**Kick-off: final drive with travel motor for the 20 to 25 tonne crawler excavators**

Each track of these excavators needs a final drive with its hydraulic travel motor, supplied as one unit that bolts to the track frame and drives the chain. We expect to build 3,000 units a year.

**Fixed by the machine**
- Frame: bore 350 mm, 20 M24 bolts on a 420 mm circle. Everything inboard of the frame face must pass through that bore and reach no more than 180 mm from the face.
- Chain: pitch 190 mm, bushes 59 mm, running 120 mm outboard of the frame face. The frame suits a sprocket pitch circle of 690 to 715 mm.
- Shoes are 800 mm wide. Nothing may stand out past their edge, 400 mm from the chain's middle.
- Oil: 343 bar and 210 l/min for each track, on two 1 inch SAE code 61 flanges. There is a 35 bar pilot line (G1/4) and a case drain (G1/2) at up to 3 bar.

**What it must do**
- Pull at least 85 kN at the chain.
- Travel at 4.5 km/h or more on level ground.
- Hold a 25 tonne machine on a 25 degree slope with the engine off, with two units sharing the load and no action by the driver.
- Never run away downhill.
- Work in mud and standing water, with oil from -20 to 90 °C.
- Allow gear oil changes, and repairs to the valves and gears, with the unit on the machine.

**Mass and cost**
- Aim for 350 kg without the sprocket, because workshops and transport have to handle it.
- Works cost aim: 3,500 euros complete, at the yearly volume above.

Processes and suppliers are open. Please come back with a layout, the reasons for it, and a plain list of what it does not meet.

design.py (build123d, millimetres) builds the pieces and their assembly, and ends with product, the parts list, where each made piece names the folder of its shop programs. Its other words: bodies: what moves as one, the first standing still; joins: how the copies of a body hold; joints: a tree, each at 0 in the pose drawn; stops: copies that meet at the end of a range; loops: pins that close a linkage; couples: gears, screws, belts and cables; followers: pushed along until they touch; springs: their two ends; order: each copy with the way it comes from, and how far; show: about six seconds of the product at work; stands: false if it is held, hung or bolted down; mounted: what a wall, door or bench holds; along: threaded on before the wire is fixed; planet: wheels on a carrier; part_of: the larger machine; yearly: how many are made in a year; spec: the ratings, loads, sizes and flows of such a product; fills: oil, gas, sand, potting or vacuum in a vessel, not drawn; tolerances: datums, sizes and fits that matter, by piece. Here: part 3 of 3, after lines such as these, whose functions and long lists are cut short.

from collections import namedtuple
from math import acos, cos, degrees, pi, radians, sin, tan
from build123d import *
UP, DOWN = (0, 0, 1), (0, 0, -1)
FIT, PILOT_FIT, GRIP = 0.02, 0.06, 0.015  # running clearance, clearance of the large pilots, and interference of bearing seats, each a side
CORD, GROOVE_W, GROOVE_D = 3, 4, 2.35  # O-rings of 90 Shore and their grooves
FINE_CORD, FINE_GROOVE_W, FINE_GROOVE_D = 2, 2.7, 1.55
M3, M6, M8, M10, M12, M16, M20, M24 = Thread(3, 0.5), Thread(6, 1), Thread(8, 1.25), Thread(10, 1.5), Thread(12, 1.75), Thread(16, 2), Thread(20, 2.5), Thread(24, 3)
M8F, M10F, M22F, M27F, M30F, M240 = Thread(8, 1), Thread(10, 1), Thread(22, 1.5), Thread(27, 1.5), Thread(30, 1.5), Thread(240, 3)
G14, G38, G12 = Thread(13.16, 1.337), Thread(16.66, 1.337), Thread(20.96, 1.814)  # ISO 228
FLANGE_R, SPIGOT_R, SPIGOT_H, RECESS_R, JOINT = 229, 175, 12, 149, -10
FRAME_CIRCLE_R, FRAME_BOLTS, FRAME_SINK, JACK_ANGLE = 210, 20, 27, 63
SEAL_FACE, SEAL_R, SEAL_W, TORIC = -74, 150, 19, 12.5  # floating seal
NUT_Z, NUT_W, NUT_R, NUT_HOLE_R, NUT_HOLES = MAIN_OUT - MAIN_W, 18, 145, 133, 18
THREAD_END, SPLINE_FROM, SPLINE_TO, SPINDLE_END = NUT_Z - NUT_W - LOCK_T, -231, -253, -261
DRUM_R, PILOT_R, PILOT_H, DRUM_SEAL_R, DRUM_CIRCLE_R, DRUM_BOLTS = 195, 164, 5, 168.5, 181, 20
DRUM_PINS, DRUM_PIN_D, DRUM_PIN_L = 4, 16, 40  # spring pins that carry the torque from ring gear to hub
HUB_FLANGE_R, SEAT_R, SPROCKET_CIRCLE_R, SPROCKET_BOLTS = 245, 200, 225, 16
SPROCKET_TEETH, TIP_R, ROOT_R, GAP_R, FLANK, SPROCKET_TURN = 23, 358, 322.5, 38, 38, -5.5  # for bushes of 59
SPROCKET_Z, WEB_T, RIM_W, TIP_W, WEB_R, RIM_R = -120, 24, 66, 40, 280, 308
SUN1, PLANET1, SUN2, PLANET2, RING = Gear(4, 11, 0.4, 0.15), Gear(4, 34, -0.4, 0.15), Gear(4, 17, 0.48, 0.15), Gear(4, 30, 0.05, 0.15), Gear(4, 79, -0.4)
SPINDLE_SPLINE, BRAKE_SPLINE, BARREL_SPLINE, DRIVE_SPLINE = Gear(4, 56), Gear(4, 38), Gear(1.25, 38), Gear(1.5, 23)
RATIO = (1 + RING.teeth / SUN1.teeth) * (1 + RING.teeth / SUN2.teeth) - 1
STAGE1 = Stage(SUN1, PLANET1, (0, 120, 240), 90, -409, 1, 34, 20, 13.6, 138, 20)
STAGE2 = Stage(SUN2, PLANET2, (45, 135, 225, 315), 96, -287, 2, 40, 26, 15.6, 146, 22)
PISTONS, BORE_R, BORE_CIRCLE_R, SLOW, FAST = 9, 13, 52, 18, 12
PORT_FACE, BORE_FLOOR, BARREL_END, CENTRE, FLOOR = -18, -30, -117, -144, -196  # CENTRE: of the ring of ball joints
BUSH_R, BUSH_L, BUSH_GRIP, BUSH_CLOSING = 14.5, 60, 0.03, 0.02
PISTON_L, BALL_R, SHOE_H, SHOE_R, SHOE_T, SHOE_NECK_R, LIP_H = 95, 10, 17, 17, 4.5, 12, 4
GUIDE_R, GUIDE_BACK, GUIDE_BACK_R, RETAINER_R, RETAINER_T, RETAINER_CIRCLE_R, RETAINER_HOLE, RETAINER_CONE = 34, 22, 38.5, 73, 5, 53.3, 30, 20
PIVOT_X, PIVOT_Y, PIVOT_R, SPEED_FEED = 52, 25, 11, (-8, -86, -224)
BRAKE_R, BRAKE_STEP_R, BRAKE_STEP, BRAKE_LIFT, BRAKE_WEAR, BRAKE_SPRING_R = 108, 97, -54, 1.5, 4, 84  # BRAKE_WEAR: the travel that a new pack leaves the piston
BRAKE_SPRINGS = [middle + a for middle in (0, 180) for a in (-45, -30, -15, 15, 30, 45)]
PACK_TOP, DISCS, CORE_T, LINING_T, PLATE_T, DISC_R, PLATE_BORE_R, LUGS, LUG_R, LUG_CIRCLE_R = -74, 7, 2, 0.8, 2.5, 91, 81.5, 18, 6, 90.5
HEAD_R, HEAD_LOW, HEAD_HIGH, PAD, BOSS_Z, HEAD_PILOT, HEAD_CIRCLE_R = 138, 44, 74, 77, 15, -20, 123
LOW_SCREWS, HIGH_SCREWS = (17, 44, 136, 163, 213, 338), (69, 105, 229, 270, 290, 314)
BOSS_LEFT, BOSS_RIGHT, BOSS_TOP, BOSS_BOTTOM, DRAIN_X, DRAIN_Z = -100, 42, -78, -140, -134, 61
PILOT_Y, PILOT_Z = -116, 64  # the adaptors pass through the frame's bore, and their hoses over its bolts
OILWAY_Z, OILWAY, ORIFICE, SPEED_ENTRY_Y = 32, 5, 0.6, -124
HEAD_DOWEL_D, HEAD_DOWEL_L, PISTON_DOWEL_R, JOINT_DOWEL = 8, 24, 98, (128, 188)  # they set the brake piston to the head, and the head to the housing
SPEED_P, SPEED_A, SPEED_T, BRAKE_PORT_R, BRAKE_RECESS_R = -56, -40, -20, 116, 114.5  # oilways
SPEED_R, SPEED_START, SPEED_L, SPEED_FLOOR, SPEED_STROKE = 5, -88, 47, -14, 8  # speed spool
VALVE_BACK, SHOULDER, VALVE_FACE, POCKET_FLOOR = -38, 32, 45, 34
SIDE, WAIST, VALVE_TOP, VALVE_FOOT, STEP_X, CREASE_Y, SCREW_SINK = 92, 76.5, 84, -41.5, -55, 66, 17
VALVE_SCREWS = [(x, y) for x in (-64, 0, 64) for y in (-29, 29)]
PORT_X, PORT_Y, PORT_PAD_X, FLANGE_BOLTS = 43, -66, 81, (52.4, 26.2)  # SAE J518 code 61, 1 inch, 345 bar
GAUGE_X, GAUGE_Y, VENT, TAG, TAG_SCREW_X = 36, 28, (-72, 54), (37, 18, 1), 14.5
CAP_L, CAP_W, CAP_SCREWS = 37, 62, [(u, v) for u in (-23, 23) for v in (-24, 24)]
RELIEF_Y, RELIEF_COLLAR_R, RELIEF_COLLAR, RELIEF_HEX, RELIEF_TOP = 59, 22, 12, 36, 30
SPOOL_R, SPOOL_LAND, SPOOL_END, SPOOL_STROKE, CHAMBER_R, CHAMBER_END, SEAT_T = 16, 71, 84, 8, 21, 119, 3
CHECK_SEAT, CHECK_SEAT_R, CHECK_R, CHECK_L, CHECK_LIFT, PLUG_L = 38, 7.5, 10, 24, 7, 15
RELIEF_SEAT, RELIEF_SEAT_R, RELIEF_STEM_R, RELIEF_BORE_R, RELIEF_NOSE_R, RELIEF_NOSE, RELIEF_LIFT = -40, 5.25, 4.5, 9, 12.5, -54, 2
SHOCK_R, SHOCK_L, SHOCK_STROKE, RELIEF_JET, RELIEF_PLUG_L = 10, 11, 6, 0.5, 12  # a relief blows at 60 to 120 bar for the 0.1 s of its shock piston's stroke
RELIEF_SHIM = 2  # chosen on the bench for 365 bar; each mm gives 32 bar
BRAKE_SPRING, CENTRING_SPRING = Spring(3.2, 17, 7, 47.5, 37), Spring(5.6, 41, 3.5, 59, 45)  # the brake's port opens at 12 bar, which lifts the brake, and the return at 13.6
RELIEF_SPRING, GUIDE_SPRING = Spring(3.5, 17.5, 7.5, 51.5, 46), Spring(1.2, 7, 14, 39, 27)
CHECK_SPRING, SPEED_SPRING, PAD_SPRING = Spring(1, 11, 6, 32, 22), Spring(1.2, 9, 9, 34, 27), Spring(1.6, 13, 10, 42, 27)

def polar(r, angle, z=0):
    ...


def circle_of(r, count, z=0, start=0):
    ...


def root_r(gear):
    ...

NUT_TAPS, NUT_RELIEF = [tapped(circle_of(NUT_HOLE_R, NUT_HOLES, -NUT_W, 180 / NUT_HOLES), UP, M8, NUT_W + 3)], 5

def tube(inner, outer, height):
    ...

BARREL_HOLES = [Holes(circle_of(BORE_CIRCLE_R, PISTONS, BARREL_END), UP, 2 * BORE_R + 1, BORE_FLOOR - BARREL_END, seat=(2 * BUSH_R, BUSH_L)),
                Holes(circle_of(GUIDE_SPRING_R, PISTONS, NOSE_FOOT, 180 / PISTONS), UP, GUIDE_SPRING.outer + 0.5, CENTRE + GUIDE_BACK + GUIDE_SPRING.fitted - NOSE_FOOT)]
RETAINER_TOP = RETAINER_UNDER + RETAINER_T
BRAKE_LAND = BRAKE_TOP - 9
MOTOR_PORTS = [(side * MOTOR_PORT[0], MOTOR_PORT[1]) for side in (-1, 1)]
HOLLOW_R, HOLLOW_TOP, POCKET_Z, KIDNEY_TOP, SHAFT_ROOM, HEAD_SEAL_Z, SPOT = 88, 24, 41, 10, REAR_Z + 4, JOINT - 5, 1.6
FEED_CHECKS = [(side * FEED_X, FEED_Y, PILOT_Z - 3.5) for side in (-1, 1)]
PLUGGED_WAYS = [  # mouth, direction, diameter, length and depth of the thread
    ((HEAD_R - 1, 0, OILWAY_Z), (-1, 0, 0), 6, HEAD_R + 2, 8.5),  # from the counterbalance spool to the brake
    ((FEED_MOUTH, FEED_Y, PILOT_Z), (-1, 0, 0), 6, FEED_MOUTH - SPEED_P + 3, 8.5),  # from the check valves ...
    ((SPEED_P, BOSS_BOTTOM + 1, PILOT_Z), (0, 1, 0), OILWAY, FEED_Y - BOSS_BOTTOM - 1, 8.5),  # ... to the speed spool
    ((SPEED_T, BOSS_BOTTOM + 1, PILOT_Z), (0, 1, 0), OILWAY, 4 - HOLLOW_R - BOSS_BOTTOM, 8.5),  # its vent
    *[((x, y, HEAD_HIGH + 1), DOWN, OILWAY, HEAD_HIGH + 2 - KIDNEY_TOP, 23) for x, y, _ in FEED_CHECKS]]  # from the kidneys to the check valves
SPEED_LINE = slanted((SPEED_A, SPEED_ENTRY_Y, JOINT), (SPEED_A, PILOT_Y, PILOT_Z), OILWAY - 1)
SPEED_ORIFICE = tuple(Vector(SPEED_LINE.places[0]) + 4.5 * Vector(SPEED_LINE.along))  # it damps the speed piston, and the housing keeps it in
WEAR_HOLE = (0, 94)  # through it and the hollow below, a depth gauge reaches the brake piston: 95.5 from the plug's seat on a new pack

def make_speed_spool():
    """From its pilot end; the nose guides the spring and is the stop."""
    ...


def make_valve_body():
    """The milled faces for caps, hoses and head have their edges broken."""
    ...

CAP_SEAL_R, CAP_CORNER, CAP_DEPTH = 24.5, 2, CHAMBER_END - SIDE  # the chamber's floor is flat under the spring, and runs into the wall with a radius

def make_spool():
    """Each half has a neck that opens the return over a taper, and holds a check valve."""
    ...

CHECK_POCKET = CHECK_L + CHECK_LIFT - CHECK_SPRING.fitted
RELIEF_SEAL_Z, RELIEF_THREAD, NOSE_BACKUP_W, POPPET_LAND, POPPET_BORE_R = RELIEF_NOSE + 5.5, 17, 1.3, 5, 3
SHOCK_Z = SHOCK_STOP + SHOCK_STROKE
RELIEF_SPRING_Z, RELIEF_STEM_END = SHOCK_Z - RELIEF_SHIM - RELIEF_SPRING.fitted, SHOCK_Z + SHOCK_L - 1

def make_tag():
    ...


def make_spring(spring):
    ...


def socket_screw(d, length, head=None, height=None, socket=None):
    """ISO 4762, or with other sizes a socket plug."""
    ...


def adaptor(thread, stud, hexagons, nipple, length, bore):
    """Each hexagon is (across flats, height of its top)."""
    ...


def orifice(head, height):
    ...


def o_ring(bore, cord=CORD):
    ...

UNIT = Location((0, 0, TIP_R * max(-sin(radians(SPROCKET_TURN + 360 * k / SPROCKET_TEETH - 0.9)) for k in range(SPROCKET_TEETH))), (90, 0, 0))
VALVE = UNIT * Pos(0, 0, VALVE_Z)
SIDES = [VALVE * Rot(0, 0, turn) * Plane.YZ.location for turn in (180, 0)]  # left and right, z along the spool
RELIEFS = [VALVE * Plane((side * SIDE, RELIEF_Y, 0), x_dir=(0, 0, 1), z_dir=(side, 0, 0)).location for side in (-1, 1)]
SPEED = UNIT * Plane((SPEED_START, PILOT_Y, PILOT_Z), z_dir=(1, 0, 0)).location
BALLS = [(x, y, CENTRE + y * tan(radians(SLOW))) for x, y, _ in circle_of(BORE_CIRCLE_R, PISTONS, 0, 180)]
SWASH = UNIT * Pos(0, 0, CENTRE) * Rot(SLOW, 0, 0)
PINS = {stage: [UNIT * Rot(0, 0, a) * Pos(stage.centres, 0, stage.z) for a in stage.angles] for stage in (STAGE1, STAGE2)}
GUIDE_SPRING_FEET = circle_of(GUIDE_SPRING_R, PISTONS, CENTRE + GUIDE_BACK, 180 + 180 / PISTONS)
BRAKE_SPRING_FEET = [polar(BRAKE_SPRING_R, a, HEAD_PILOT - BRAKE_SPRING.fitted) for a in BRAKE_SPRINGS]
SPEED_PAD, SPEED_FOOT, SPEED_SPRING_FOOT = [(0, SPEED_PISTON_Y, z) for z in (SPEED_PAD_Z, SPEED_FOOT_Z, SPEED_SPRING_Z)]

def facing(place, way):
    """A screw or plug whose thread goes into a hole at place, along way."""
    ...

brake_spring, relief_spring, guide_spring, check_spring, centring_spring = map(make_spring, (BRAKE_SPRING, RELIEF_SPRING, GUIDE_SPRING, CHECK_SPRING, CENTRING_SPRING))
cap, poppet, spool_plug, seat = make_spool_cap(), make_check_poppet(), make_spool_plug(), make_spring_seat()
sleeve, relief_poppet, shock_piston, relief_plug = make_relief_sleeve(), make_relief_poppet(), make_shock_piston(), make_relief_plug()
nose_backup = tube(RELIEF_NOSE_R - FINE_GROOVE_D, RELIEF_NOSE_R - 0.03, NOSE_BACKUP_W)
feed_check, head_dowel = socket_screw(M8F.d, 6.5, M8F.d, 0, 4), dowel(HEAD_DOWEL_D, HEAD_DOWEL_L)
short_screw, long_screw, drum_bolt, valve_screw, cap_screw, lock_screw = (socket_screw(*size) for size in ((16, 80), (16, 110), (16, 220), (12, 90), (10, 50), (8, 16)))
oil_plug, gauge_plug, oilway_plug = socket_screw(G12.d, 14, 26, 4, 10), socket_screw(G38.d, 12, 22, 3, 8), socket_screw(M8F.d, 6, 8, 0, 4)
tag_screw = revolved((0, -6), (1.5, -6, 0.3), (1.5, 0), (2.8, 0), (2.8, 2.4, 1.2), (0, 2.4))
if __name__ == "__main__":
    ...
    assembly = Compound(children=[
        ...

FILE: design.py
        *[UNIT * Pos(polar(HEAD_CIRCLE_R, a, HEAD_LOW)) * short_screw for a in LOW_SCREWS],  # Short head screw
        *[UNIT * Pos(polar(HEAD_CIRCLE_R, a, HEAD_HIGH)) * long_screw for a in HIGH_SCREWS],  # Long head screw
        *[UNIT * Pos(x, y, z + FINE_GROOVE_D / 2) * o_ring(7, FINE_CORD) for x, y, z in ((BRAKE_PORT_R, 0, JOINT), (SPEED_A, SPEED_ENTRY_Y, JOINT), (0, 0, PAD))],  # Oilway O-ring
        *[UNIT * facing(at, way) * oilway_plug for at, way, *_ in [*PLUGGED_WAYS, ((SPEED_FEED[0], 0.6 - root_r(SPINDLE_SPLINE), SPEED_FEED[2]), (0, 1, 0))]],  # Oilway plug
        UNIT * facing((0, 0, SHAFT_ROOM), UP) * orifice(10, 3),  # Bleed orifice-1
        UNIT * facing(SPEED_ORIFICE, SPEED_LINE.along) * orifice(M6.d, 0),  # Orifice plug-1
        *[UNIT * Pos(at) * feed_check for at in FEED_CHECKS],  # Feed check valve
        SPEED * make_speed_spool(),  # Speed spool-1
        SPEED * Pos(0, 0, SPEED_L) * make_spring(SPEED_SPRING),  # Speed spool spring-1
        UNIT * facing((BOSS_LEFT, PILOT_Y, PILOT_Z), (1, 0, 0)) * adaptor(G14, SPEED_START - BOSS_LEFT, [(19, 8), (17, 14.5)], 14, 24.5, 5),  # Pilot adaptor-1
        UNIT * facing((DRAIN_X, 0, DRAIN_Z), (1, 0, 0)) * adaptor(G12, 14, [(32, 14)], 28, 30, 14),  # Drain adaptor-1
        UNIT * Pos(*WEAR_HOLE, HEAD_HIGH) * socket_screw(M10F.d, 8, 14, 3, 5),  # Wear plug-1
        VALVE * make_valve_body(),  # Valve body-1
        *[UNIT * Pos(x, y, PAD + GROOVE_D / 2) * o_ring(20) for x, y in MOTOR_PORTS],  # Port O-ring
        *[VALVE * Pos(x, y, VALVE_FACE - SCREW_SINK) * valve_screw for x, y in VALVE_SCREWS],  # Valve screw
        *[VALVE * Pos(side * GAUGE_X, GAUGE_Y, VALVE_FACE - 3) * gauge_plug for side in (-1, 1)],  # Gauge plug
        VALVE * Pos(*VENT, SHOULDER - SPOT) * socket_screw(M10F.d, 8, 14, 3, 5),  # Vent plug-1
        VALVE * Pos(0, 0, VALVE_FACE) * make_tag(),  # Tag-1
        *[VALVE * Pos(side * TAG_SCREW_X, 0, VALVE_FACE + TAG[2]) * tag_screw for side in (-1, 1)],  # Tag screw
        SIDES[1] * make_spool(),  # Spool-1
        *[side * Pos(0, 0, CHECK_SEAT) * poppet for side in SIDES],  # Check poppet
        *[side * Pos(0, 0, CHECK_SEAT + CHECK_POCKET) * check_spring for side in SIDES],  # Check spring
        *[side * Pos(0, 0, SPOOL_END) * spool_plug for side in SIDES],  # Spool plug
        *[side * Pos(0, 0, SPOOL_LAND) * seat for side in SIDES],  # Spring seat
        *[side * Pos(0, 0, SPOOL_LAND + SEAT_T) * centring_spring for side in SIDES],  # Centring spring
        *[side * Pos(0, 0, SIDE) * cap for side in SIDES],  # Spool cap
        *[side * Pos(0, 0, SIDE + GROOVE_D / 2) * o_ring(2 * CAP_SEAL_R - CORD) for side in SIDES],  # Cap O-ring
        *[side * Pos(u, v, SIDE + CAP_L) * cap_screw for side in SIDES for u, v in CAP_SCREWS],  # Cap screw
        *[place * sleeve for place in RELIEFS],  # Relief sleeve
        *[place * relief_poppet for place in RELIEFS],  # Relief poppet
        *[place * Pos(0, 0, RELIEF_SPRING_Z) * relief_spring for place in RELIEFS],  # Relief spring
        *[place * Pos(0, 0, SHOCK_Z - RELIEF_SHIM) * tube(5, 8, RELIEF_SHIM) for place in RELIEFS],  # Relief shim
        *[place * Pos(0, 0, SHOCK_Z) * shock_piston for place in RELIEFS],  # Shock piston
        *[place * Pos(0, 0, RELIEF_TOP) * relief_plug for place in RELIEFS],  # Relief plug
        *[place * Pos(0, 0, RELIEF_SEAL_Z) * o_ring(22, FINE_CORD) for place in RELIEFS],  # Nose O-ring
        *[place * Pos(0, 0, RELIEF_SEAL_Z + z) * nose_backup for place in RELIEFS for z in (FINE_GROOVE_W / 2, -FINE_GROOVE_W / 2 - NOSE_BACKUP_W)],  # Nose backup ring
        *[place * Pos(0, 0, -GROOVE_W / 2) * o_ring(27) for place in RELIEFS],  # Sleeve O-ring
        *[side * Pos(0, 0, SPOOL_END - GROOVE_W / 2) * o_ring(19) for side in SIDES],  # Plug O-ring
        *[place * Pos(0, 0, RELIEF_TOP - GROOVE_W / 2) * o_ring(24) for place in RELIEFS],  # Relief plug O-ring
    ])


def made(folder, material, finish="steel", **more):
    return {"folder": folder, "material": material, "finish": finish, **more}


def thread(kind, male, start, end):
    return {"male": male, "d": kind.d, "pitch": kind.pitch, "from": [0, 0, start], "to": [0, 0, end]}


def bought(name, material="alloy steel 42CrMo4", finish="steel", **more):
    return {"bought": name, "material": material, "finish": finish, **more}


def seal(bore, cord=CORD):
    return {"bought": f"ORING {bore:g}x{cord:g}", "material": "rubber NBR"}


def plug(name, kind, length):
    return bought(name, finish=GREY, threads=[thread(kind, True, 0, -length)])


def copies(name, numbers):
    return [f"{name}-{k}" for k in (range(1, numbers + 1) if isinstance(numbers, int) else numbers)]


def point(*local, frame=UNIT):
    return list((frame * Pos(*local)).position)


def way(*local, frame=UNIT):
    return list(Vector(point(*local, frame=frame)) - frame.position)


def put(names, start=None, travel=0, **more):
    return {"put": [names] if isinstance(names, str) else names, **({"from": start, "travel": travel} if start else {}), **more}


def joint(name, kind, on, at, axis, span=None, **more):
    return {"name": name, "type": kind, "on": on, "moves": name, "at": at, "axis": axis, **({"range": span} if span else {}), **more}


def spring(copy, place, length, foot, top):
    return {"copy": copy, "from": [foot, point(0, 0, 0, frame=place)], "to": [top, point(0, 0, length, frame=place)]}


def carrier_group(name, stage, first, cage):
    steps = [put(f"{name} carrier-1")] + [put("Sun washer-1", OUTBOARD, 120)] * (stage is STAGE2)
    for k, pin in enumerate(PINS[stage]):
        outward = way(1, 0, 0, frame=pin)
        wheel = [put(f"{name} planet-{k + 1}"), *[put(f"{cage}-{stage.cages * k + n + 1}", OUTBOARD, 90) for n in range(stage.cages)],
                 put(f"Planet washer-{2 * (first + k) - 1}", INBOARD, 10), put(f"Planet washer-{2 * (first + k)}", OUTBOARD, 10)]
        steps += [{"group": f"{name} wheel {k + 1}", "steps": wheel}, put(f"@{name} wheel {k + 1}", outward, 130),
                  put(f"{name} pin-{k + 1}", OUTBOARD, 130), put(f"Spring pin-{first + k}", outward, 50)]
    return {"group": f"{name} stage", "steps": steps}


def disc_steps(k):
    lined = [put(f"Brake disc-{k}"), put(f"Brake lining-{2 * k - 1}", OUTBOARD, 10), put(f"Brake lining-{2 * k}", INBOARD, 10)]
    return [{"group": f"disc {k}", "steps": lined}, put(f"@disc {k}", INBOARD, 135), put(f"Brake plate-{k + 1}", INBOARD, 135)]


def piston_steps(k):
    """The shoe is swaged on, and the piston goes through the middle of its hole in the retainer."""
    x, y, z = circle_of(RETAINER_CIRCLE_R, PISTONS, RETAINER_TOP - RETAINER_T / 2, 180)[k - 1]
    across = Vector(point(x, y, z, frame=SWASH)) - Vector(point(*BALLS[k - 1]))
    return [{"group": f"piston {k}", "steps": [put(f"Piston-{k}"), put(f"Shoe-{k}", way(0, 0, -1, frame=SWASH), 20)]},
            put(f"@piston {k}", path=[[across.X, 10, across.Z], [0, PISTON_L + 10, 0]])]


def valve_steps():
    spool, reliefs, caps = [put("Spool-1")], [], []
    for k, side in enumerate(SIDES, 1):
        out = way(0, 0, 1, frame=side)
        spool += [put(f"Check poppet-{k}", out, 60), put(f"Check spring-{k}", out, 50), put(f"Plug O-ring-{k}", out, 20), put(f"Spool plug-{k}", out, 30)]
        caps += [put(f"Spring seat-{k}", out, 50), put(f"Centring spring-{k}", out, 50), put(f"Cap O-ring-{k}", out, 40), put(f"Spool cap-{k}", out, 40), put(copies("Cap screw", range(4 * k - 3, 4 * k + 1)), out, 60)]
        reliefs += [{"group": f"relief {k}", "steps": [
            put(f"Relief sleeve-{k}"), put(f"Relief poppet-{k}", out, 80), put(f"Relief spring-{k}", out, 70), put(f"Relief shim-{k}", out, 30), put(f"Shock piston-{k}", out, 30),
            put(f"Relief plug O-ring-{k}", out, 20), put(f"Relief plug-{k}", out, 30), put(copies("Nose backup ring", (2 * k - 1, 2 * k)), in_place="opened"),
            put([f"Nose O-ring-{k}", f"Sleeve O-ring-{k}"], in_place="opened")]}, put(f"@relief {k}", out, 60)]
    return [put("Valve body-1"), {"group": "spool", "steps": spool}, put("@spool", RIGHT, 220), *caps, *reliefs,
            put([*copies("Gauge plug", 2), "Vent plug-1", "Tag-1"], INBOARD, 20), put(copies("Tag screw", 2), INBOARD, 10)]


GREY, OXIDE = "#55555c paint", "#94684a paint"
IRON, HARD_IRON, ALLOY, CASE = "ductile iron", "ductile iron GJS-600", "alloy steel 42CrMo4", "case-hardening steel 20MnCr5"
BRONZE, HARD_BRONZE = "bronze CuSn12", "bronze CuAl10"
INPUT_PLANETS, OUTPUT_PLANETS = (range(1, len(stage.angles) + 1) for stage in (STAGE1, STAGE2))
INBOARD, OUTBOARD, LEFT, RIGHT, BELOW = way(0, 0, 1), way(0, 0, -1), way(-1, 0, 0), way(1, 0, 0), way(0, -1, 0)
AXLE, HEART, NORMAL = point(0, 0, 0), point(0, 0, CENTRE), way(0, 0, 1, frame=SWASH)
TIP, BAR = SLOW - FAST, 343
CARRIER_RATIO = RING.teeth / SUN2.teeth / RATIO
product = {
    "name": "Excavator final drive with travel motor",
    "yearly": 3000,
    "part_of": "crawler excavator",
    "stands": False,
    "mounted": ["Housing-1"],
    "fills": [{"in": "Ring gear-1", "of": "gear oil", "litres": 4}],
    "spec": {
        "size": [2 * TIP_R, 647, 2 * TIP_R], "grams": 497000, "rpm": 1900, "use": "vehicle, outdoor", "celsius": [-20, 90],
        "mates": [["Housing-1", f"PCD {2 * FRAME_CIRCLE_R}"], *[["Valve body-1", "flange port 1", point(side * PORT_X, PORT_Y, 0, frame=VALVE), BELOW] for side in (-1, 1)],
                  ["Motor head-1", "G1/4"], ["Motor head-1", "G1/2"]],
        # in the housing the working pressure reaches only the brake's chamber and the speed piston's bore; the case sees 3 bar at most
        "loads": [{"in": "Valve body-1", "bar": BAR}, {"in": "Motor head-1", "bar": BAR}, {"joint": "motor", "newton_metres": 800}, {"joint": "hub", "newton_metres": 34000},
                  {"on": "Sprocket-1", "newtons": 103000, "way": RIGHT, "at": point(0, ROOT_R, SPROCKET_Z)}],
        "work": [{"drive": "motor", "by": "fluid", "out": "hub", "travel": 360 / RATIO, "newtons": 34e6, "rated": 880e3}],
        "flows": [{"of": "hydraulic oil", "bar": BAR, "in": point(-PORT_X, PORT_Y + 5, 0, frame=VALVE), "out": point(-BORE_CIRCLE_R, 0, JOINT + 5), "open": {"check 1": CHECK_LIFT}, "shut": {"check 1": 0}, "bore": 9}],
    },
    "pieces": {
        "Housing": made("housing", IRON, OXIDE, threads=[thread(M240, True, NUT_Z, THREAD_END)]),
        "Hub": made("hub", IRON, OXIDE),
        "Sprocket": made("sprocket", ALLOY, OXIDE),
        "Lock nut": made("lock_nut", IRON, threads=[thread(M240, False, -NUT_RELIEF, -NUT_W)]),
        "Lock plate": made("lock_plate", "structural steel S355"),
        "Ring gear": made("ring_gear", ALLOY, OXIDE),
        "Cover": made("cover", IRON, OXIDE),
        "Thrust plate": made("thrust_plate", BRONZE, "bronze"),
        "Input carrier": made("input_carrier", HARD_IRON),
        "Output carrier": made("output_carrier", HARD_IRON),
        "Input planet": made("input_planet", CASE),
        "Output planet": made("output_planet", CASE),
        "Input pin": made("input_pin", CASE),
        "Output pin": made("output_pin", CASE),
        "Planet washer": made("planet_washer", "phosphor bronze", "bronze"),
        "Sun washer": made("sun_washer", "phosphor bronze", "bronze"),
        "Input sun": made("input_sun", CASE),
        "Output sun": made("output_sun", CASE),
        "Coupling": made("coupling", ALLOY),
        "Motor shaft": made("motor_shaft", CASE),
        "Barrel": made("barrel", ALLOY),
        "Barrel bush": made("barrel_bush", HARD_BRONZE, "bronze"),
        "Piston": made("piston", ALLOY),
        "Shoe": made("shoe", HARD_BRONZE, "bronze", set=True),
        "Retainer": made("retainer", ALLOY),
        "Ball guide": made("ball_guide", ALLOY),
        "Swash plate": made("swash_plate", ALLOY),
        "Speed piston": made("speed_piston", CASE),
        "Speed pad": made("speed_pad", HARD_BRONZE, "bronze"),
        "Port plate": made("port_plate", HARD_BRONZE, "bronze"),
        "Brake disc": made("brake_disc", "steel C45"),
        "Brake lining": made("brake_lining", "phenolic laminate", "brown plastic"),
        "Brake plate": made("brake_plate", "steel C45"),
        "Brake piston": made("brake_piston", IRON),
        "Motor head": made("head", IRON, GREY),
        "Speed spool": made("speed_spool", CASE),
        "Valve body": made("valve_body", IRON, GREY),
        "Spool cap": made("spool_cap", IRON, GREY),
        "Spool": made("spool", CASE, threads=[thread(M22F, False, side * (SPOOL_END - GROOVE_W), side * (SPOOL_END - PLUG_L)) for side in (-1, 1)]),
        "Check poppet": made("check_poppet", CASE),
        "Spool plug": made("spool_plug", "steel C45", threads=[thread(M22F, True, -GROOVE_W, -PLUG_L)]),
        "Spring seat": made("spring_seat", "steel C45"),
        "Relief sleeve": made("relief_sleeve", CASE, GREY, threads=[thread(M30F, True, -GROOVE_W, -RELIEF_THREAD), thread(M27F, False, RELIEF_TOP - GROOVE_W, RELIEF_TOP - RELIEF_PLUG_L)]),
        "Relief poppet": made("relief_poppet", CASE),
        "Shock piston": made("shock_piston", CASE),
        "Relief plug": made("relief_plug", ALLOY, GREY, threads=[thread(M27F, True, -GROOVE_W, -RELIEF_PLUG_L)]),
        "Tag": made("tag", "aluminium 5052-H32", "aluminium"),
        "Brake spring": made("brake_spring", "spring steel"),
        "Relief spring": made("relief_spring", "spring steel"),
        "Guide spring": made("guide_spring", "spring steel"),
        "Speed piston spring": made("speed_piston_spring", "spring steel"),
        "Centring spring": made("centring_spring", "spring steel"),
        "Check spring": made("check_spring", "spring steel"),
        "Speed spool spring": made("speed_spring", "spring steel"),
        **{f"Main bearing {ring} ring": bought("angular contact ball bearing 240 x 310 x 33", "bearing steel 100Cr6", grams=2700) for ring in ("inner", "outer")},
        **{f"Front bearing {ring}": bought("tapered roller bearing, bore 45, outside 85", "bearing steel 100Cr6") for ring in ("cup", "cone")},
        **{f"Rear bearing {ring}": bought("tapered roller bearing, bore 30, outside 62", "bearing steel 100Cr6") for ring in ("cup", "cone")},
        "Needle cage": bought("needle roller bearing, caged, 60 x 68 x 34", "bearing steel 100Cr6", grams=140),
        "Wide needle cage": bought("needle roller bearing, caged, 60 x 68 x 40", "bearing steel 100Cr6", grams=165),
        "Floating seal ring": bought("floating face seal 300 x 326, lapped ring", "cast iron"),
        "Toric ring": seal(310, TORIC),
        "Lip seal": bought("rotary shaft seal 40 x 62 x 7, type A, fkm, with a pressure lip for 5 bar", "rubber FKM", "black rubber"),
        "Drum O-ring": seal(2 * DRUM_SEAL_R - CORD),
        "Large O-ring": seal(211),
        "Step O-ring": seal(189),
        "Oilway O-ring": seal(7, FINE_CORD),
        "Port O-ring": seal(20),
        "Cap O-ring": seal(2 * CAP_SEAL_R - CORD),
        "Nose O-ring": seal(22, FINE_CORD),
        "Sleeve O-ring": seal(27),
        "Plug O-ring": seal(19),
        "Relief plug O-ring": seal(24),
        "Nose backup ring": bought("split backup ring for a bore of 25", "PA6", "white plastic", flexible=True),
        "Large backup ring": bought("split backup ring for a bore of 216", "PA6", "white plastic", flexible=True),
        "Step backup ring": bought("split backup ring for a bore of 194", "PA6", "white plastic", flexible=True),
        "Sprocket bolt with thread lock": {"bought": "ISO4017 M20x55", "finish": "zinc steel"},  # class 10.9, on washers of 300 HV
        "Sprocket washer": {"bought": "ISO7089 M20", "finish": "zinc steel"},
        "Drum bolt": {"bought": "ISO4762 M16x220", "finish": OXIDE},  # all socket screws are of class 12.9

        "Short head screw": {"bought": "ISO4762 M16x80", "finish": GREY},
        "Long head screw": {"bought": "ISO4762 M16x110", "finish": GREY},
        "Valve screw": {"bought": "ISO4762 M12x90", "finish": GREY},
        "Cap screw": {"bought": "ISO4762 M10x50", "finish": GREY},
        "Tag screw": {"bought": "ISO7045 M3x6", "finish": "stainless steel"},
        "Lock screw with thread lock": {"bought": "ISO4762 M8x16"},
        "Head dowel": {"bought": f"ISO2338 {HEAD_DOWEL_D}x{HEAD_DOWEL_L}"},
        "Port plate dowel": {"bought": "ISO2338 6x16"},
        "Pivot ball": {"bought": f"BALL {2 * PIVOT_R}"},
        "Spring pin": bought("slotted spring pin ISO 8752 8 x 40, heavy duty, 42.76 kN", "spring steel"),
        "Drum pin": bought("slotted spring pin ISO 8752 16 x 40, heavy duty, 171 kN", "spring steel"),
        "Bearing shim": bought("shim ring DIN 988 50 x 62", "spring steel"),
        "Thrust shim": bought("pack of shim rings DIN 988 90 x 110", "spring steel"),
        "Relief shim": bought("pack of shim rings DIN 988 10 x 16", "spring steel"),
        "Oil plug": plug("socket plug G1/2 with captive seal", G12, 14),
        "Gauge plug": plug("socket plug G3/8 with captive seal, 400 bar", G38, 12),
        "Vent plug": plug("socket plug M10x1 with captive seal, 400 bar", M10F, 8),
        "Wear plug": plug("socket plug M10x1 with captive seal, 400 bar", M10F, 8),
        "Oilway plug": plug("taper socket plug M8x1 with sealant, 400 bar", M8F, 6),
        "Bleed orifice": bought("screw-in orifice M6 with head, bore 0.6, with screen, 400 bar", threads=[thread(M6, True, 0, -6)]),
        "Orifice plug": bought("screw-in orifice M6, bore 0.6, with screen and thread lock, 400 bar", threads=[thread(M6, True, 0, -6)]),
        "Feed check valve": bought("screw-in ball check valve M8x1 with sealant, 500 bar", threads=[thread(M8F, True, 0, -6.5)]),  # it opens away from the kidney
        "Pilot adaptor": plug("hydraulic hose adaptor G1/4 with captive seal", G14, SPEED_START - BOSS_LEFT),
        "Drain adaptor": plug("hydraulic hose adaptor G1/2 with captive seal", G12, 14),
    },
    "tolerances": {
        "Housing": {"features": [{"at": [BRAKE_R, 0, BRAKE_LAND], "size": "H8"}]},
        "Motor head": {"features": [{"at": [BRAKE_R - FIT, 0, JOINT - 1.5], "size": "h8"}]},
        "Barrel": {"features": [{"at": [x, y, z + 20], "d": 2 * BUSH_R, "size": "H7"} for x, y, z in BARREL_HOLES[0].places]},
    },
    "bodies": {
        "frame": ["Housing-1"],
        "motor": ["Motor shaft-1", "Front bearing cone-1", "Rear bearing cone-1", "Barrel-1", "Coupling-1", "Input sun-1", *copies("Barrel bush", PISTONS), *copies("Guide spring", PISTONS),
                  *copies("Brake disc", DISCS), *copies("Brake lining", 2 * DISCS)],
        "ball guide": ["Ball guide-1"],
        "retainer": ["Retainer-1"],
        "swash": ["Swash plate-1"],
        **{f"piston {k}": [f"Piston-{k}"] for k in range(1, PISTONS + 1)},
        **{f"shoe {k}": [f"Shoe-{k}"] for k in range(1, PISTONS + 1)},
        "carrier": ["Input carrier-1", "Output sun-1", *copies("Input pin", 3), *copies("Planet washer", 6), *copies("Spring pin", 3)],
        **{f"input planet {k}": [f"Input planet-{k}", f"Needle cage-{k}"] for k in INPUT_PLANETS},
        **{f"output planet {k}": [f"Output planet-{k}", *copies("Wide needle cage", (2 * k - 1, 2 * k))] for k in OUTPUT_PLANETS},
        "hub": ["Hub-1", "Sprocket-1", "Ring gear-1", "Cover-1", "Thrust plate-1", "Thrust shim-1", "Floating seal ring-2", "Toric ring-2", *copies("Main bearing outer ring", 2), *copies("Drum O-ring", 2), *copies("Oil plug", 2),
                *copies("Drum bolt", DRUM_BOLTS), *copies("Drum pin", DRUM_PINS), *copies("Sprocket washer", SPROCKET_BOLTS), *copies("Sprocket bolt with thread lock", SPROCKET_BOLTS)],
        "brake": ["Brake piston-1", "Large O-ring-1", "Step O-ring-1", "Large backup ring-1", "Step backup ring-1"],
        "speed piston": ["Speed piston-1"],
        "speed pad": ["Speed pad-1"],
        "speed spool": ["Speed spool-1"],
        "spool": ["Spool-1", *copies("Spool plug", 2), *copies("Plug O-ring", 2), *copies("Check spring", 2)],
        **{f"seat {k}": [f"Spring seat-{k}", f"Centring spring-{k}"] for k in (1, 2)},
        **{f"{body} {k}": [f"{name}-{k}"] for body, name in (("check", "Check poppet"), ("relief", "Relief poppet")) for k in (1, 2)},
        **{f"shock {k}": [f"Shock piston-{k}", f"Relief shim-{k}"] for k in (1, 2)},
    },
    "joins": [[a, b, "press"] for a, b in [
        ("Lip seal-1", "Housing-1"), ("Front bearing cup-1", "Housing-1"), ("Front bearing cone-1", "Motor shaft-1"), ("Rear bearing cup-1", "Motor head-1"), ("Rear bearing cone-1", "Motor shaft-1"),
        *[(pin, "Motor head-1") for pin in ("Port plate dowel-1", *copies("Head dowel", 2))], ("Thrust plate-1", "Cover-1"), *[(bush, "Barrel-1") for bush in copies("Barrel bush", PISTONS)],
        *[(f"Main bearing {ring} ring-{k}", seat) for ring, seat in (("inner", "Housing-1"), ("outer", "Hub-1")) for k in (1, 2)],
        *[(f"Spring pin-{first + k}", hole) for first, stage, planets in ((0, "Input", INPUT_PLANETS), (3, "Output", OUTPUT_PLANETS)) for k in planets for hole in (f"{stage} carrier-1", f"{stage} pin-{k}")],
        *[(pin, hole) for pin in copies("Drum pin", DRUM_PINS) for hole in ("Hub-1", "Ring gear-1")]]]
    + [[f"Brake lining-{2 * k - face}", f"Brake disc-{k}", "glue"] for k in range(1, DISCS + 1) for face in (0, 1)],
    "joints": [
        joint("motor", "hinge", "frame", AXLE, INBOARD, after={"brake": BRAKE_LIFT, "swash": 0}),  # it runs with the swash plate on either stop
        joint("carrier", "hinge", "frame", AXLE, INBOARD),
        joint("hub", "hinge", "frame", AXLE, INBOARD),
        *[joint(f"input planet {k}", "hinge", "carrier", list(pin.position), INBOARD) for k, pin in enumerate(PINS[STAGE1], 1)],
        *[joint(f"output planet {k}", "hinge", "frame", list(pin.position), INBOARD) for k, pin in enumerate(PINS[STAGE2], 1)],
        joint("swash", "hinge", "frame", point(0, PIVOT_Y, FLOOR), LEFT, [0, TIP], holds_by="load"),
        joint("ball guide", "slide", "motor", HEART, INBOARD, [-1, 2]),  # the swash plate moves it from 0 to 1.2 only
        joint("retainer", "turn-slide", "swash", HEART, way(0, 1, 0, frame=SWASH), about=NORMAL),
        *[joint(f"piston {k}", "slide", "motor", point(*at), INBOARD) for k, at in enumerate(BALLS, 1)],
        joint("shoe 1", "slide", "retainer", point(*BALLS[0]), LEFT),
        *[joint(f"shoe {k}", "turn-slide", "retainer", HEART, list((Vector(point(*at)) - Vector(HEART)).normalized()), about=NORMAL) for k, at in enumerate(BALLS[1:], 2)],
        joint("speed piston", "slide", "frame", point(*SPEED_FOOT), INBOARD, [-1, 10]),
        joint("speed pad", "slide", "swash", point(*SPEED_PAD), BELOW),  # the piston's spring keeps it on the plate
        joint("speed spool", "slide", "frame", list(SPEED.position), RIGHT, [0, SPEED_STROKE]),
        joint("brake", "slide", "frame", AXLE, INBOARD, [0, BRAKE_LIFT]),
        joint("spool", "slide", "frame", list(VALVE.position), RIGHT, [-SPOOL_STROKE, SPOOL_STROKE]),
        *[joint(f"seat {k}", "slide", "frame", list(VALVE.position), out, [0, SPOOL_STROKE]) for k, out in ((1, LEFT), (2, RIGHT))],
        *[joint(f"check {k}", "slide", "spool", list(VALVE.position), out, [0, CHECK_LIFT]) for k, out in ((1, LEFT), (2, RIGHT))],
        *[joint(f"relief {k}", "slide", "frame", list(RELIEFS[k - 1].position), out, [0, RELIEF_LIFT]) for k, out in ((1, LEFT), (2, RIGHT))],
        *[joint(f"shock {k}", "slide", "frame", list(RELIEFS[k - 1].position), inward, [0, SHOCK_STROKE]) for k, inward in ((1, RIGHT), (2, LEFT))],
    ],
    "loops": [{"between": ["ball guide", "retainer"], "type": "slot", "at": HEART, "axis": LEFT, "along": INBOARD},
              {"between": ["speed piston", "speed pad"], "type": "slot", "at": point(*SPEED_PAD), "axis": LEFT, "along": INBOARD},
              *[{"between": [f"piston {k}", f"shoe {k}"], "type": "ball", "at": point(*at), "axis": INBOARD} for k, at in enumerate(BALLS, 1)]],
    "couples": [
        {"follows": "carrier", "drive": "motor", "ratio": CARRIER_RATIO, "planet": True, "between": ["Input planet-1", "Input sun-1"]},
        *[{"follows": f"input planet {k}", "drive": "motor", "ratio": -SUN1.teeth / PLANET1.teeth * (1 - CARRIER_RATIO), "planet": True, "between": [f"Input planet-{k}", "Input sun-1"]} for k in INPUT_PLANETS],
        *[{"follows": f"output planet {k}", "drive": "carrier", "ratio": -SUN2.teeth / PLANET2.teeth, "between": [f"Output planet-{k}", "Output sun-1"]} for k in OUTPUT_PLANETS],
        {"follows": "hub", "drive": "output planet 1", "ratio": PLANET2.teeth / RING.teeth, "between": ["Ring gear-1", "Output planet-1"]},
    ],
    "followers": [{"joint": "speed piston", "between": ["Speed piston-1", "Speed pad-1"], "toward": 1}, {"joint": "ball guide", "between": ["Ball guide-1", "Retainer-1"], "toward": -1},
                  *[{"joint": f"seat {k}", "between": [f"Spring seat-{k}", "Spool-1"], "toward": -1} for k in (1, 2)]],
    "stops": [{"joint": name, "at": at, "between": pair} for name, at, *pair in [
        ("swash", 0, "Swash plate-1", "Housing-1"), ("swash", TIP, "Swash plate-1", "Housing-1"),
        ("speed spool", 0, "Speed spool-1", "Pilot adaptor-1"), ("speed spool", SPEED_STROKE, "Speed spool-1", "Motor head-1"),
        ("brake", 0, "Brake piston-1", f"Brake plate-{DISCS + 1}"), ("brake", BRAKE_LIFT, "Brake piston-1", "Motor head-1"),
        ("spool", -SPOOL_STROKE, "Spool plug-1", "Spool cap-1"), ("spool", SPOOL_STROKE, "Spool plug-2", "Spool cap-2"),
        *[stop for k in (1, 2) for stop in (
            (f"check {k}", 0, f"Check poppet-{k}", "Spool-1"), (f"check {k}", CHECK_LIFT, f"Check poppet-{k}", f"Spool plug-{k}"),
            (f"relief {k}", 0, f"Relief poppet-{k}", f"Relief sleeve-{k}"), (f"relief {k}", RELIEF_LIFT, f"Relief poppet-{k}", f"Relief plug-{k}"),
            (f"shock {k}", 0, f"Shock piston-{k}", f"Relief plug-{k}"), (f"shock {k}", SHOCK_STROKE, f"Shock piston-{k}", f"Relief sleeve-{k}"))]]],
    "springs": [
        *[spring(f"Brake spring-{k}", UNIT * Pos(at), BRAKE_SPRING.fitted, "brake", "frame") for k, at in enumerate(BRAKE_SPRING_FEET, 1)],
        *[spring(f"Guide spring-{k}", UNIT * Pos(at), GUIDE_SPRING.fitted, "ball guide", "motor") for k, at in enumerate(GUIDE_SPRING_FEET, 1)],
        spring("Speed piston spring-1", UNIT * Pos(SPEED_SPRING_FOOT), PAD_SPRING.fitted, "frame", "speed piston"),
        spring("Speed spool spring-1", SPEED * Pos(0, 0, SPEED_L), SPEED_SPRING.fitted, "speed spool", "frame"),
        *[spring(f"Centring spring-{k}", side * Pos(0, 0, SPOOL_LAND + SEAT_T), CENTRING_SPRING.fitted, f"seat {k}", "frame") for k, side in enumerate(SIDES, 1)],
        *[spring(f"Check spring-{k}", side * Pos(0, 0, CHECK_SEAT + CHECK_POCKET), CHECK_SPRING.fitted, f"check {k}", "spool") for k, side in enumerate(SIDES, 1)],
        *[spring(f"Relief spring-{k}", place * Pos(0, 0, RELIEF_SPRING_Z), RELIEF_SPRING.fitted, f"relief {k}", f"shock {k}") for k, place in enumerate(RELIEFS, 1)],
    ],
    "order": [
        put("Housing-1"), put("Oilway plug-7", BELOW, 20), put("Lip seal-1", INBOARD, 250), put("Front bearing cup-1", INBOARD, 240),
        put([*copies("Pivot ball", 2), "Speed piston spring-1"], INBOARD, 260), put("Speed piston-1", INBOARD, 250), put("Speed pad-1", INBOARD, 230),
        {"group": "shaft", "steps": [put("Motor shaft-1"), put("Front bearing cone-1", OUTBOARD, 70)]}, put("@shaft", INBOARD, 280), put("Swash plate-1", INBOARD, 220),
        {"group": "rotary group", "steps": [
            put("Barrel-1"), put(copies("Barrel bush", PISTONS), OUTBOARD, 110), put(copies("Guide spring", PISTONS), OUTBOARD, 30), put("Ball guide-1", OUTBOARD, 50),
            {"group": "piston set", "steps": [put("Retainer-1"), *[step for k in range(1, PISTONS + 1) for step in piston_steps(k)]]},
            put("@piston set", OUTBOARD, 100)]},
        put("@rotary group", INBOARD, 210), put("Brake plate-1", INBOARD, 140), *[step for k in range(1, DISCS + 1) for step in disc_steps(k)],
        {"group": "brake piston", "steps": [put("Brake piston-1"), put(["Large backup ring-1", "Step backup ring-1"], in_place="opened"), put(["Large O-ring-1", "Step O-ring-1"], in_place="opened")]},
        put("@brake piston", INBOARD, 90), put([*copies("Brake spring", len(BRAKE_SPRINGS)), "Rear bearing cone-1"], INBOARD, 80),
        {"group": "head", "steps": [
            put("Motor head-1"), put("Orifice plug-1", way(*-Vector(SPEED_LINE.along)), 30), put(["Bleed orifice-1", "Bearing shim-1"], OUTBOARD, 30),
            put(["Rear bearing cup-1", "Port plate dowel-1", *copies("Head dowel", 2), *copies("Oilway O-ring", 2)], OUTBOARD, 30), put("Port plate-1", OUTBOARD, 20), put("Large O-ring-2", in_place="opened"),
            put(copies("Feed check valve", 2), INBOARD, 30), *[put(f"Oilway plug-{k}", way(*-Vector(along)), 20) for k, (_, along, *_) in enumerate(PLUGGED_WAYS, 1)],
            put("Speed spool spring-1", LEFT, 100), put("Speed spool-1", LEFT, 100), put(["Pilot adaptor-1", "Drain adaptor-1"], LEFT, 30), put("Wear plug-1", INBOARD, 20)]},
        put("@head", INBOARD, 50), put([*copies("Short head screw", 6), *copies("Long head screw", 6)], INBOARD, 120),
        put([*copies("Port O-ring", 2), "Oilway O-ring-3"], INBOARD, 20), {"group": "valve", "steps": valve_steps()}, put("@valve", INBOARD, 30), put(copies("Valve screw", 6), INBOARD, 110),
        {"group": "fixed seal", "steps": [put("Floating seal ring-1"), put("Toric ring-1", in_place="opened")]}, put("@fixed seal", OUTBOARD, 220),
        put("Main bearing inner ring-1", OUTBOARD, 180),
        # outer rings, pins and ring gear are pressed while the hub lies on the press's table, so that no force passes through the balls
        {"group": "hub", "steps": [put("Hub-1"), put("Main bearing outer ring-1", INBOARD, 70), put("Main bearing outer ring-2", OUTBOARD, 150),
                                   put(["Drum O-ring-1", *copies("Drum pin", DRUM_PINS)], OUTBOARD, 30), put("Ring gear-1", OUTBOARD, 30),
                                   {"group": "turning seal", "steps": [put("Floating seal ring-2"), put("Toric ring-2", in_place="opened")]}, put("@turning seal", INBOARD, 40)]},
        put("@hub", OUTBOARD, 220), put("Main bearing inner ring-2", OUTBOARD, 310), put("Lock nut-1", OUTBOARD, 280),
        put("Lock plate-1", path=[[0, 16, 0], [7, 0, 0], [0, 240, 0]]), put(copies("Lock screw with thread lock", 2), OUTBOARD, 270), put("Coupling-1", OUTBOARD, 230),
        carrier_group("Output", STAGE2, 4, "Wide needle cage"), put("@Output stage", OUTBOARD, 230), put("Output sun-1", OUTBOARD, 170),
        carrier_group("Input", STAGE1, 1, "Needle cage"), put("@Input stage", OUTBOARD, 90), put("Input sun-1", OUTBOARD, 210),
        put("Drum O-ring-2", OUTBOARD, 20), {"group": "cover", "steps": [put("Cover-1"), put("Thrust shim-1", INBOARD, 30), put("Thrust plate-1", INBOARD, 30)]}, put("@cover", OUTBOARD, 30),
        put([*copies("Drum bolt", DRUM_BOLTS), *copies("Oil plug", 2)], OUTBOARD, 230), put("Sprocket-1", OUTBOARD, 410),
        put(copies("Sprocket washer", SPROCKET_BOLTS), OUTBOARD, 30), put(copies("Sprocket bolt with thread lock", SPROCKET_BOLTS), OUTBOARD, 70),
    ],
    "show": [{"move": {"spool": SPOOL_STROKE, "check 1": CHECK_LIFT, "brake": BRAKE_LIFT}, "seconds": 0.5}, {"move": {"motor": 2880, "swash": 0}, "seconds": 3, "steady": True},
             {"move": {"speed spool": SPEED_STROKE, "swash": TIP}, "seconds": 0.4}, {"move": {"motor": 6120, "swash": TIP}, "seconds": 2.2, "steady": True}],
}
